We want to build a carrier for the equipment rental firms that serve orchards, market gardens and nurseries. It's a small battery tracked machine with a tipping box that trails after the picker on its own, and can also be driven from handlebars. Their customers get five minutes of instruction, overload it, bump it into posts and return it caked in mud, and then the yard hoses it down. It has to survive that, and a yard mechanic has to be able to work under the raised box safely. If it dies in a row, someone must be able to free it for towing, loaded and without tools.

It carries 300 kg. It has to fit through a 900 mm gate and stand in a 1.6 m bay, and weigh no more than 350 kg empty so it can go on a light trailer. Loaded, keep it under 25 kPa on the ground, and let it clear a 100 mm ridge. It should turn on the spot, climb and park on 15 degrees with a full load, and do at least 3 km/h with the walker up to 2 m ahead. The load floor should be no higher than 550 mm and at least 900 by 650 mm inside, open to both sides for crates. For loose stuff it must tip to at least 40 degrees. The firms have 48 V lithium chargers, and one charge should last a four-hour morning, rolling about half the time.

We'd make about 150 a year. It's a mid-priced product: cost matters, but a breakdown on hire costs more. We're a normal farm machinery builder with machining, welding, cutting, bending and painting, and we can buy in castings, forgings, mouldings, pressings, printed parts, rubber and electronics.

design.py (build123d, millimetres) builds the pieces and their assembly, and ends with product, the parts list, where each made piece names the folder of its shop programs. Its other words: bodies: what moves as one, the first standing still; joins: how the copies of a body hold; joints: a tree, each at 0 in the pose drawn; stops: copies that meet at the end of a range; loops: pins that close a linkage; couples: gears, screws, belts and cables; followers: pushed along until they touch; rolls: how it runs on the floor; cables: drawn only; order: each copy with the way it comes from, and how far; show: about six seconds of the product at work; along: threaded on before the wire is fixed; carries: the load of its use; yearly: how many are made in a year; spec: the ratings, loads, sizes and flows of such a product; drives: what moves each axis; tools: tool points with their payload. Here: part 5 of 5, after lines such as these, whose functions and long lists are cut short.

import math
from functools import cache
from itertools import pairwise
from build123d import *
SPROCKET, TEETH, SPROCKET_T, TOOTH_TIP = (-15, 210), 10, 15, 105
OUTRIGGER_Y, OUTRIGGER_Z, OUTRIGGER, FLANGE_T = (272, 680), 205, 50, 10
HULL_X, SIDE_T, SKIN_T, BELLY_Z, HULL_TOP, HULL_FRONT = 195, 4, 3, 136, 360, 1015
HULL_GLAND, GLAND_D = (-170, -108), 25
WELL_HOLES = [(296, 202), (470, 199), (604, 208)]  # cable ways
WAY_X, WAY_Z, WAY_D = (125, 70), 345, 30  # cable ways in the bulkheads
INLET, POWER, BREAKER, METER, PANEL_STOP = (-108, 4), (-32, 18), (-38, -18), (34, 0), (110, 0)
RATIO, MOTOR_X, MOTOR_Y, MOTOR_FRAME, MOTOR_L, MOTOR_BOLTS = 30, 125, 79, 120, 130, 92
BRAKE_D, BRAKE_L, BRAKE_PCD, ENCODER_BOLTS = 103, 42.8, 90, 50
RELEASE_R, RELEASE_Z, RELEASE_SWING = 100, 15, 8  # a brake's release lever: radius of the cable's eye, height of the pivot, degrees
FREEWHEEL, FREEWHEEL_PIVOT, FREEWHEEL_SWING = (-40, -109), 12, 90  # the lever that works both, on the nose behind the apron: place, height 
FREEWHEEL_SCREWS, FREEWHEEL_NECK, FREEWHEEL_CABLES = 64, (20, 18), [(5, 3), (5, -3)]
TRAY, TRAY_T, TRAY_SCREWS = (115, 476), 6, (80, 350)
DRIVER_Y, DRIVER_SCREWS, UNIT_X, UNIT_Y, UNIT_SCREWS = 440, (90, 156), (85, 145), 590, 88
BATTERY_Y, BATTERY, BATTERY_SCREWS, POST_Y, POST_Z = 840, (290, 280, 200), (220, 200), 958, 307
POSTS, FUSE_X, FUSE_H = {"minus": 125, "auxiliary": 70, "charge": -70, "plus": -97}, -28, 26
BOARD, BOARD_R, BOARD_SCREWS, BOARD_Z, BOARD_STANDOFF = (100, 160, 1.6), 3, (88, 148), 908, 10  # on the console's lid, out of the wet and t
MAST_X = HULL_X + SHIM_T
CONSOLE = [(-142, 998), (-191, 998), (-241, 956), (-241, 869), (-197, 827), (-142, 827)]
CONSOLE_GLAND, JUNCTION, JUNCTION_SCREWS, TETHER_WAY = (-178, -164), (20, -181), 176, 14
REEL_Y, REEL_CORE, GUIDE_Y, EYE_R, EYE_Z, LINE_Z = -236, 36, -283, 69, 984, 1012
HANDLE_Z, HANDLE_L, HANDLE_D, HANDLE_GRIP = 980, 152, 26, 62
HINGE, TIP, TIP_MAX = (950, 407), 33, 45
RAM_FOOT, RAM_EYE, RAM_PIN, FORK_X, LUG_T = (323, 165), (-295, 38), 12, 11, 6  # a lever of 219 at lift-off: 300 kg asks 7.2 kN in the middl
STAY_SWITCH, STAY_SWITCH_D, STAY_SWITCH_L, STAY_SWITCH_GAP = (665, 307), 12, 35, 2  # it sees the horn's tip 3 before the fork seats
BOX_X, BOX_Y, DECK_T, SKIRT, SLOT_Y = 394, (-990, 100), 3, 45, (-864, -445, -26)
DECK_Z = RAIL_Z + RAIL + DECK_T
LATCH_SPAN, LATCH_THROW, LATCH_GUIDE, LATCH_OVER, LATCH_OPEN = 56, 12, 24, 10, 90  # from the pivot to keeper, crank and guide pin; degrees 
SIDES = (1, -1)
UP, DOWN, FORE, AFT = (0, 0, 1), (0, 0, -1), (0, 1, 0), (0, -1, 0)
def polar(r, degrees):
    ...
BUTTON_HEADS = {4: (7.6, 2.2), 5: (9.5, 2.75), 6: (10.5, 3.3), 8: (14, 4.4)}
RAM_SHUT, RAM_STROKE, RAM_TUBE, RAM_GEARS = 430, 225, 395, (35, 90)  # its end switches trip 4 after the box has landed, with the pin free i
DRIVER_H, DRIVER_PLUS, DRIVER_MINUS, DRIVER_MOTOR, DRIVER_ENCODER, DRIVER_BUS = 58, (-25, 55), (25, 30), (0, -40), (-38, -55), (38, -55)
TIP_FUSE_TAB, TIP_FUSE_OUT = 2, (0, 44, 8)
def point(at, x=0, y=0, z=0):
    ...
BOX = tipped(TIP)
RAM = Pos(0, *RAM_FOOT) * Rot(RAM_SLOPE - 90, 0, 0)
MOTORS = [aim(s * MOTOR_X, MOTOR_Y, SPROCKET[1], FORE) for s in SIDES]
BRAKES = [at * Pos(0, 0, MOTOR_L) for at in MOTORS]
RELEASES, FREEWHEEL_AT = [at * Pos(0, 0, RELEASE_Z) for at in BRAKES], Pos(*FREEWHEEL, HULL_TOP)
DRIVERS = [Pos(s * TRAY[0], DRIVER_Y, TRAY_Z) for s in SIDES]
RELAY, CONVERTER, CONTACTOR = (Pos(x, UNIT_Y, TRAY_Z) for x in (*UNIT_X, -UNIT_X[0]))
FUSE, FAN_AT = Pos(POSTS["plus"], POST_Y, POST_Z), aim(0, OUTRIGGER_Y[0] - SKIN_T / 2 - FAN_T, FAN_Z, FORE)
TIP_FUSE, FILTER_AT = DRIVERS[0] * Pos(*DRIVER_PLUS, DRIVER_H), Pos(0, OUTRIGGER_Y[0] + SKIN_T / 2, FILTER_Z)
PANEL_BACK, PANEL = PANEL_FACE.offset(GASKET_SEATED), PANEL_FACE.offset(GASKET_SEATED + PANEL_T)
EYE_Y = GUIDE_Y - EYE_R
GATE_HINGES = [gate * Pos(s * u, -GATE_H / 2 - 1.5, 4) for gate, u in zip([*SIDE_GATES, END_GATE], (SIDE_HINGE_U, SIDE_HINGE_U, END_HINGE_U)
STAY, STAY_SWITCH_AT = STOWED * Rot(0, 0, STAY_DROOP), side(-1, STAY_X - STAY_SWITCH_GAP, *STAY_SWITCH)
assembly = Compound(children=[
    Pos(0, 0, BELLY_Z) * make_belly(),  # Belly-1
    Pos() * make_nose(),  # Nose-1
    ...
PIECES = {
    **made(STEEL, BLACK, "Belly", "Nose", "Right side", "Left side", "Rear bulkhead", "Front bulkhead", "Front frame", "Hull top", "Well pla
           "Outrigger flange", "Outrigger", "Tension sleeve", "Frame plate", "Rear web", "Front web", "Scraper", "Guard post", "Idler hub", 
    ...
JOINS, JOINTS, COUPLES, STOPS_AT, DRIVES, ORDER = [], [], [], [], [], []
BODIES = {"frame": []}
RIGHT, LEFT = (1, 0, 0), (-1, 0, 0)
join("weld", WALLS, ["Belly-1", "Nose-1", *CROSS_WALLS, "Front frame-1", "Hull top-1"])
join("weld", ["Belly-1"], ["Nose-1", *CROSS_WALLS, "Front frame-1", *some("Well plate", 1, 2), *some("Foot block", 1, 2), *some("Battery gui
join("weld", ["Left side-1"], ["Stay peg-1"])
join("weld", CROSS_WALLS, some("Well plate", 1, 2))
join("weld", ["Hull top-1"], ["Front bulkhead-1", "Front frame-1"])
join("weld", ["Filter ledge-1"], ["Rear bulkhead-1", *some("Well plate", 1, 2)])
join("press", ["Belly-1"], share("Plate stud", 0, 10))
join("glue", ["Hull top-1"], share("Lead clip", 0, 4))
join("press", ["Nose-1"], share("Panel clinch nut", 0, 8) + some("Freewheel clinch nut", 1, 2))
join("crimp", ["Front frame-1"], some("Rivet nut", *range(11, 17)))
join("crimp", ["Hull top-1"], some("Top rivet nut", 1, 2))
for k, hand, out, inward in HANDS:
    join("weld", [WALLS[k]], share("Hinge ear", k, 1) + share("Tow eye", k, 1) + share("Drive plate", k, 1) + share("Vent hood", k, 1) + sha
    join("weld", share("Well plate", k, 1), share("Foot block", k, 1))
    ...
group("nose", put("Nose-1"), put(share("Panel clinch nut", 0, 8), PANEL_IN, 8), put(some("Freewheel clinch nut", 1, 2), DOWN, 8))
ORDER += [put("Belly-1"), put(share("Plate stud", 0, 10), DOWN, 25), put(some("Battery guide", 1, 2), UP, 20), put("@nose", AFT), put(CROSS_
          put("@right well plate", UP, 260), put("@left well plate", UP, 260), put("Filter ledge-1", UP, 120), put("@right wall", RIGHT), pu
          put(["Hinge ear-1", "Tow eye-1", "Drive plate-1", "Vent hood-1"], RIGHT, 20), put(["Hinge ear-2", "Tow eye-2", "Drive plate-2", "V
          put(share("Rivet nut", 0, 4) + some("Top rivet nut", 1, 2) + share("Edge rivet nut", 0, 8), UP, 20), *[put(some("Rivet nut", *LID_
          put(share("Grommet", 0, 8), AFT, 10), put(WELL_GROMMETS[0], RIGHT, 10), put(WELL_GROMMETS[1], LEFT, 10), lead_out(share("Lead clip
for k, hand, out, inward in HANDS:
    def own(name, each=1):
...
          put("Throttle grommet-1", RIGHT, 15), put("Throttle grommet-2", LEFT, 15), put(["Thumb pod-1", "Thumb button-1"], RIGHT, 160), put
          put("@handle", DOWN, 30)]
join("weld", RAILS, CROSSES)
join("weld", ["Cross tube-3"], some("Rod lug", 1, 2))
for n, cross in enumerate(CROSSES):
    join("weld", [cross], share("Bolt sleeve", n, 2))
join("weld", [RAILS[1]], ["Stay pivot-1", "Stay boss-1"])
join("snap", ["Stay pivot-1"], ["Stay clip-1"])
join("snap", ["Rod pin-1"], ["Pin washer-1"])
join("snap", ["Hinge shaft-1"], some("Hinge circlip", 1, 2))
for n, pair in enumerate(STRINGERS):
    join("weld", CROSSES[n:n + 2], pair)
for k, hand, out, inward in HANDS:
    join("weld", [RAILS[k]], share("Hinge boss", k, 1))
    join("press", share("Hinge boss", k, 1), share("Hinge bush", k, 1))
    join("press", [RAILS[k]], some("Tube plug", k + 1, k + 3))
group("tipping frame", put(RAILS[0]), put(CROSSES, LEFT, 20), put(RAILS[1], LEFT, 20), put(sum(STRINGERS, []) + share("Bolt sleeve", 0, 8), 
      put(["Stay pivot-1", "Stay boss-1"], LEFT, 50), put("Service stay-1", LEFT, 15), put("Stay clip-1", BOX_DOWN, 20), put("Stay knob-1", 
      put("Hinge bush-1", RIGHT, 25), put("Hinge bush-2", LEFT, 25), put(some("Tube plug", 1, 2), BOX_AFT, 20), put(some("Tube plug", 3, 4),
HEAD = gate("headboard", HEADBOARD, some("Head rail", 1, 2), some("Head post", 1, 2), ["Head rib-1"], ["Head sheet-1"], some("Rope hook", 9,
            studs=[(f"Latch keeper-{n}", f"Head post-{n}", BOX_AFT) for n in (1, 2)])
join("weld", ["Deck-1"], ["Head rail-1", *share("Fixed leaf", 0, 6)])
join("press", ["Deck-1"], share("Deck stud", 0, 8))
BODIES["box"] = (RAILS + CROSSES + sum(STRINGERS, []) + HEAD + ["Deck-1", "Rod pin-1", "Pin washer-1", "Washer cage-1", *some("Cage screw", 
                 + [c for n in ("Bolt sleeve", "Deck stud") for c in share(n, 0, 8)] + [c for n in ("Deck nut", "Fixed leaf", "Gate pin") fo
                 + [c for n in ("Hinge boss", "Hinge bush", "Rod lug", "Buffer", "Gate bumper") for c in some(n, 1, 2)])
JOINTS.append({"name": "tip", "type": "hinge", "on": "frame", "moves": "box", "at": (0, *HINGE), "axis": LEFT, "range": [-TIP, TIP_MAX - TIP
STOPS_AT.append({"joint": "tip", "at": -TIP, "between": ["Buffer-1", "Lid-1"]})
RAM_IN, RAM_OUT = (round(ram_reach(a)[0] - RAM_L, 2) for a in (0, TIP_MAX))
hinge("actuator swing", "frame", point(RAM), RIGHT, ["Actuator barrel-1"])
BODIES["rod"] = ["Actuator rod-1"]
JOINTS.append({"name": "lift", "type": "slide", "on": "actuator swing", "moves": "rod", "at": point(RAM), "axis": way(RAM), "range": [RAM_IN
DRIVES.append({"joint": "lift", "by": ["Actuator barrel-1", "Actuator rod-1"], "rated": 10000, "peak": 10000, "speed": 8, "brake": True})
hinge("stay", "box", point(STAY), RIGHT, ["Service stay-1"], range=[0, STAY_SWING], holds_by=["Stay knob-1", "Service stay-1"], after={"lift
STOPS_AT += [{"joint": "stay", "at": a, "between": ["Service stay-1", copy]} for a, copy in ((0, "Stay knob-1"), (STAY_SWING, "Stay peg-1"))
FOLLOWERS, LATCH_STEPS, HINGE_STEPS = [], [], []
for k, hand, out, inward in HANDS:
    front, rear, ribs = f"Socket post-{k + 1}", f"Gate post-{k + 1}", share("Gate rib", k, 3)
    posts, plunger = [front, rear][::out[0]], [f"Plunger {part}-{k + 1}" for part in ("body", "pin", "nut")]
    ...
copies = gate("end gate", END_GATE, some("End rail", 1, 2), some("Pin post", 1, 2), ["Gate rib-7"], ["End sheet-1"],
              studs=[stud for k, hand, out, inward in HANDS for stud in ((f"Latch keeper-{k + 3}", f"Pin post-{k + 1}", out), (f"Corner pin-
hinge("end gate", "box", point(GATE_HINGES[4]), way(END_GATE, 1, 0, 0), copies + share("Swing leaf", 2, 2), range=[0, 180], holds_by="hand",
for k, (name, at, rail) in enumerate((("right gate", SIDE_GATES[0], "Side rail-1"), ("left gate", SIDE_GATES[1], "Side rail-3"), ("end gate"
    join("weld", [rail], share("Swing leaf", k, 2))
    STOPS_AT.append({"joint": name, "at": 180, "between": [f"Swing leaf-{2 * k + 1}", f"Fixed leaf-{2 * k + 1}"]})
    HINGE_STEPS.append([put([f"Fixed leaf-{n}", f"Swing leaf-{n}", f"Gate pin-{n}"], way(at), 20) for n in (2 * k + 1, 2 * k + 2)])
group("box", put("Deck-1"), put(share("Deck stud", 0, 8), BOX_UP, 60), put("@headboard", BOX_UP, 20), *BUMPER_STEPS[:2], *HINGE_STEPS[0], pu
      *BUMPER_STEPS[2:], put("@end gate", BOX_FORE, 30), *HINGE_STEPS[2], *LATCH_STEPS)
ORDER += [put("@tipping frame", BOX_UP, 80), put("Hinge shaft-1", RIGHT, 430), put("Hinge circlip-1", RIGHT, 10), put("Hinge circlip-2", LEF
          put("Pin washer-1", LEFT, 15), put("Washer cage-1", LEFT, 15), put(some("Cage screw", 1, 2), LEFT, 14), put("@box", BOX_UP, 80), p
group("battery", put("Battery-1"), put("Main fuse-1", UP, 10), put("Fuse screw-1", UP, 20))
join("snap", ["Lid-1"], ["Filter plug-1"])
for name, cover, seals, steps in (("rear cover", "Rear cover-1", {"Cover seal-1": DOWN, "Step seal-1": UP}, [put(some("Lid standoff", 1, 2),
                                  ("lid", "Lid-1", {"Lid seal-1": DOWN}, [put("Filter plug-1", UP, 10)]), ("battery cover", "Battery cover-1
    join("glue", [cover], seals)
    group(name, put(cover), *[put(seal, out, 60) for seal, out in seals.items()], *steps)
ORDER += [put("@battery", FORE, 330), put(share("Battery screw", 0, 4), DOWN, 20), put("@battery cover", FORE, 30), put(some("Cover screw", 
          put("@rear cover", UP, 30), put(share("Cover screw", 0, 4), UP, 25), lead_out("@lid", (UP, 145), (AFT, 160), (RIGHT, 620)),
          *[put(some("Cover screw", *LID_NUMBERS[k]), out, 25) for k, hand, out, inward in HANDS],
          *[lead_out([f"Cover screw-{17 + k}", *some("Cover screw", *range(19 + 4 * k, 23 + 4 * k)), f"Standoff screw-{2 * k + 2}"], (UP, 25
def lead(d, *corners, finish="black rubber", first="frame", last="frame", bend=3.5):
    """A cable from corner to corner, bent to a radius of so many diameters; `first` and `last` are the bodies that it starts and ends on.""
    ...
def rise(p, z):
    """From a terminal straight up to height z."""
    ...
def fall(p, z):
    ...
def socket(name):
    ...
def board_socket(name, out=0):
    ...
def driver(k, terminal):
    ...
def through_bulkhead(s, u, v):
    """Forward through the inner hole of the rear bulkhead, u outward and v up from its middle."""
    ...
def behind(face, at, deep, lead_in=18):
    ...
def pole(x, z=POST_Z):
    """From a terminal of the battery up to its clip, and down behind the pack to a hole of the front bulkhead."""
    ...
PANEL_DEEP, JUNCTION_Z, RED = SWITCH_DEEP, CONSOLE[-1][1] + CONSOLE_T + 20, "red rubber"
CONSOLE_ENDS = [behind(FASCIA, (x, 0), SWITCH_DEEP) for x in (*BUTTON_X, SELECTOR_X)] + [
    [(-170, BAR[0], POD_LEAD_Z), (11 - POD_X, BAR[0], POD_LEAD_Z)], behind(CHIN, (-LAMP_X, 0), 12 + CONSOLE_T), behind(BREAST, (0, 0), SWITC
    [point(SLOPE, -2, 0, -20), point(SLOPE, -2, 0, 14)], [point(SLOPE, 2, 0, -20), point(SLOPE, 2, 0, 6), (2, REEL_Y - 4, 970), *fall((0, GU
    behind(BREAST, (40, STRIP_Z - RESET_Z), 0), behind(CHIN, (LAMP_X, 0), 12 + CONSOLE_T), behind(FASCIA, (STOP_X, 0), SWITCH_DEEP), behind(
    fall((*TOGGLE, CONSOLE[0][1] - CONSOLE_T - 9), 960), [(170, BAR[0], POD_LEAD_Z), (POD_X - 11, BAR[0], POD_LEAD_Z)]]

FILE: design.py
# Rails. 48 V, 170 A peak: battery > 100 A fuse on its post > contactor > both motor drivers (16 mm2); each driver > its motor (3 x 6 mm2, 28 A, 85 A peak), its encoder and its thermistor (5 V).
#   48 V, 8 A, also behind the contactor: right driver's plus terminal > 15 A fuse on it > tip relay > actuator (all 1.5 mm2, 6 A). The relay starts softly, and trips until the button is let go:
#   at 8 A raising, and at 2.5 A lowering, where the box's weight helps.
#   48 V, 4 A: the battery's auxiliary socket > converter, which the power button's second pole switches off. 58 V, 20 A: charge inlet > the battery's charge socket; the inlet's pilot contact blocks travel.
#   24 V, 3.2 A: converter > hull junction > conduit > control board in the console, behind its plug-in 5 A fuse and the panel's 4 A breaker.
#   5 V, 0.2 A: on the board, for tether sensors and thumb throttles. Their signals run from 0.5 to 4.5 V and are pulled down, so a broken wire stops the carrier.
# The board commands the drivers over RS-485, and switches both brakes (1.04 A each), the contactor's coil, the tip relay, the fan (0.25 A) and the lamps. The drivers cut back at 120 C in the windings.
# The selector chooses follow, slow or fast. At the handlebar each rocker drives its track ahead or back, and only while its enable contact is closed.
# Key switch, both stop buttons and the freewheel lever's switch lie in series in the 24 V feed of the contactor's coil, the brakes and the tip relay's inputs: any one of them cuts both drives and the actuator,
#   and lets the brakes fall. Each coil discharges through a diode and a 24 V suppressor in series, in about 30 ms. The board reads the chain before the lever's switch too, and flashes the pilot lamp if that one is open.
# The stay switch (24 V, 10 mA) opens as the stay seats, or if its wire breaks. The board then runs the actuator on for 0.6 s, which frees the rod pin in its slots, and blocks lowering.
# A tilt sensor on the board blocks raising on slopes steeper than the tipping test passes, and driving there while the actuator's signal contact is open, as it is with the box up or a broken wire.
#   Lowering stays free there. With the stay seated, driving is blocked on any ground.
# Drivers, brakes, contactor, tip relay, fan, stay switch, freewheel switch and panel devices hang on the hull junction; console devices, lamps, throttles and tether sensors on the console's junction block.
CABLES = [
    lead(8, *pole(POSTS["plus"] + FUSE_X, POST_Z + FUSE_H), (-WAY_X[0], 630, WAY_Z), *fall(point(CONTACTOR, 0, -14, 68), WAY_Z), finish=RED),
    lead(8, *rise(point(CONTACTOR, 0, 14, 68), 295), *fall(driver(1, DRIVER_PLUS), 295), finish=RED),
    lead(8, point(CONTACTOR, 6, 14, 63), *rise((75, *WELL_HOLES[2]), 275), *fall(point(TIP_FUSE, z=TIP_FUSE_TAB + BUTTON_HEADS[5][1]), 275), finish=RED),
    lead(8, *pole(POSTS["minus"]), (WAY_X[0], DRIVER_Y + DRIVER_MINUS[1], WAY_Z), *fall(driver(0, DRIVER_MINUS), 260)),
    lead(8, (TRAY[0] + DRIVER_MINUS[0] - 5, *WELL_HOLES[1]), (DRIVER_MINUS[0] + 5 - TRAY[0], *WELL_HOLES[1])),
    lead(6, *pole(POSTS["auxiliary"]), (WAY_X[1], 650, WAY_Z), *fall(point(CONVERTER, 0, 26, 46), 280)),
    lead(4, point(TIP_FUSE, *TIP_FUSE_OUT), point(TIP_FUSE * Pos(0, 10), *TIP_FUSE_OUT), (112, 580, 222), *fall(point(RELAY, 8, 26, 38), 222), finish=RED),
    lead(4, point(DRIVERS[0], DRIVER_MINUS[0], DRIVER_MINUS[1] + 5, 53), (140, 510, 198), (118, 555, 212), *fall(point(RELAY, 8, 0, 38), 212)),
    lead(3, *rise(point(CONVERTER, 0, 0, 46), 320), *through_bulkhead(1, 0, -9)[::-1], *fall(point(Pos(*socket("supply")), -6), 320)),
    lead(3, point(FAN_AT, 28, 28, 12), point(FAN_AT, 40, 40, 12), *fall(socket("fan"), 230)),
    lead(6, *rise(point(CONVERTER, 0, -26, 46), 310), *through_bulkhead(1, 5, -5)[::-1], *fall(socket("supply"), 325)),
    lead(4, *rise(socket("relay"), 350), *through_bulkhead(1, -5, 5), *fall(point(RELAY, -10, -26, 38), 330)),
    lead(4, *rise(socket("contactor"), 350), *through_bulkhead(-1, -5, 5), *fall(point(CONTACTOR, 16, -28, 68), 330)),
    lead(5, point(RAM, 0, -60, RAM_GEARS[0]), point(RAM, 0, -60, RAM_GEARS[0] - 20), (14, *WELL_HOLES[0]), (70, *WELL_HOLES[0]), (55, 345, 240), (55, 520, 240), *fall(point(RELAY, 8, -26, 38), 240), first="actuator swing"),
    lead(7, *behind(PANEL, INLET, PANEL_DEEP, 40)[::-1], (-95, -105, 320), *through_bulkhead(-1, 5, -5), (-WAY_X[1], 640, WAY_Z), *pole(POSTS["charge"])[::-1]),
    *[cable for k, (s, hand) in enumerate(zip(SIDES, ("right", "left"))) for cable in (
        lead(12, *rise(point(MOTORS[k], s * 14, -78, 70), WAY_Z), (s * WAY_X[0], OUTRIGGER_Y[0] - 25, WAY_Z), (s * WAY_X[0], DRIVER_Y + DRIVER_MOTOR[1], WAY_Z), *fall(driver(k, DRIVER_MOTOR), 250), finish="orange rubber"),
        lead(4, *rise(point(BRAKES[k], 0, -20, BRAKE_L + 8), 275), (s * 95, 205, 305), (s * 75, 205, 350), through_bulkhead(s, 5, 5)[1], *fall(driver(k, DRIVER_ENCODER), 300)),
        lead(4, *rise(socket(f"{hand} driver"), 335), *through_bulkhead(s, -5, -5), *fall(driver(k, DRIVER_BUS), 280)),
        lead(4, *rise(socket(f"{hand} brake"), 290), *fall(point(BRAKES[k], *polar(BRAKE_D / 2, -90 - s * 25), 30), 290)),
        lead(5, *rise(point(FREEWHEEL_AT, *FREEWHEEL_CABLES[k], FREEWHEEL_PIVOT - 5), 298), (s * MOTOR_X, MOTOR_Y, SPROCKET[1] + RELEASE_R), point(RELEASES[k], 0, -RELEASE_R),
             first="freewheel", last=f"{hand} brake release", bend=8))],  # Bowden cable
    lead(4, *rise(socket("freewheel"), 270), *fall(point(FREEWHEEL_AT, -5, 0, -FREEWHEEL_NECK[1]), 270)),
    lead(4, *rise(socket("stay"), 365), (9 - WAY_X[0], 215, 365), *[(9 - WAY_X[0], OUTRIGGER_Y[0] + y, WAY_Z) for y in (-20, 20)], (-100, 345, 358), (-100, 450, 358), (-110, 540, STAY_SWITCH[1]),
         (-110, *STAY_SWITCH), point(STAY_SWITCH_AT, z=-STAY_SWITCH_L)),
    lead(6, *rise(socket("panel"), 235), *behind(PANEL, METER, PANEL_DEEP, 45)),
    *[lead(3, *behind(PANEL, a, PANEL_DEEP)[::-1], *behind(PANEL, b, PANEL_DEEP)) for a, b in (((METER[0] + 14, 0), PANEL_STOP), ((METER[0] - 14, 0), (POWER[0] + 4, POWER[1])), ((POWER[0] - 4, POWER[1]), BREAKER),
                                                                                                    ((METER[0] - 18, -6), (INLET[0] + 13, INLET[1])))],
    lead(10, *rise(socket("console"), 290), *rise((*HULL_GLAND, 290), HULL_TOP - 10)),
    lead(16, *rise((*HULL_GLAND, HULL_TOP - 10), 420), *rise((9 - MAST_X, -155, 470), 735), *rise((*CONSOLE_GLAND, 780), CONSOLE[-1][1] + 10)),
    lead(10, *rise((*CONSOLE_GLAND, CONSOLE[-1][1] + 10), 880), (-150, -192, BOARD_Z), board_socket("hull", 38), board_socket("hull")),
    lead(8, board_socket("console"), board_socket("console", 30), *fall((-55, JUNCTION[1], JUNCTION_Z), BOARD_Z)),
    *[lead(2.5, *rise((10 * n - 38, JUNCTION[1], JUNCTION_Z), 874), *end) for n, end in enumerate(CONSOLE_ENDS)],
    {"d": 2, "finish": "dark grey plastic", "through": [["frame", (20.5, REEL_Y - 14.5, LINE_Z), (-0.58, -0.81, 0)], ["guide", (0, GUIDE_Y + 4, LINE_Z), AFT], ["guide", (0, GUIDE_Y - 44, LINE_Z), AFT],
                                                       ["guide", (0, EYE_Y, EYE_Z + 7), DOWN], ["guide", (0, EYE_Y, EYE_Z), DOWN], ["handle", (0, EYE_Y, HANDLE_Z), DOWN]]},
]

product = {
    "name": "Tracked farm carrier with tipping box and tether following",
    "yearly": 150,
    "pieces": PIECES,
    "bodies": BODIES,
    "joins": JOINS,
    "joints": JOINTS,
    "stops": STOPS_AT,
    "loops": [{"between": ["rod", "box"], "at": point(BOX, 0, *RAM_EYE), "axis": RIGHT}],
    "followers": FOLLOWERS,
    "couples": COUPLES,
    "drives": DRIVES,
    "rolls": {"along": AFT, "wheels": [["roller 2", "Road roller-2"], ["roller 6", "Road roller-6"]], "driven_by": "roller 2"},
    "tools": [{"on": "Deck-1", "at": point(BOX, 0, sum(BOX_Y) / 2, DECK_Z), "payload_kg": 300}],
    "carries": [{"on": ["Deck-1"], "newtons": 2943}],
    "cables": CABLES,
    "order": ORDER,
    "show": [{"move": {"lift": RAM_IN}, "seconds": 1.2},
             {"move": {"reel": 1000, "right sprocket": -360, "left sprocket": -360}, "seconds": 1.2},
             {"move": {"guide": 35, "right sprocket": -540, "left sprocket": -720}, "seconds": 0.8},
             {"move": {"reel": 0, "guide": 0, "right end latch": LATCH_OPEN, "left end latch": LATCH_OPEN}, "seconds": 0.6},
             {"move": {"end gate": 178}, "seconds": 0.8},
             {"move": {"lift": RAM_OUT, "end gate": 180 - TIP_MAX}, "seconds": 1.5}],
    "spec": {"grams": 260000, "volts": 48, "watts": 2200},
}
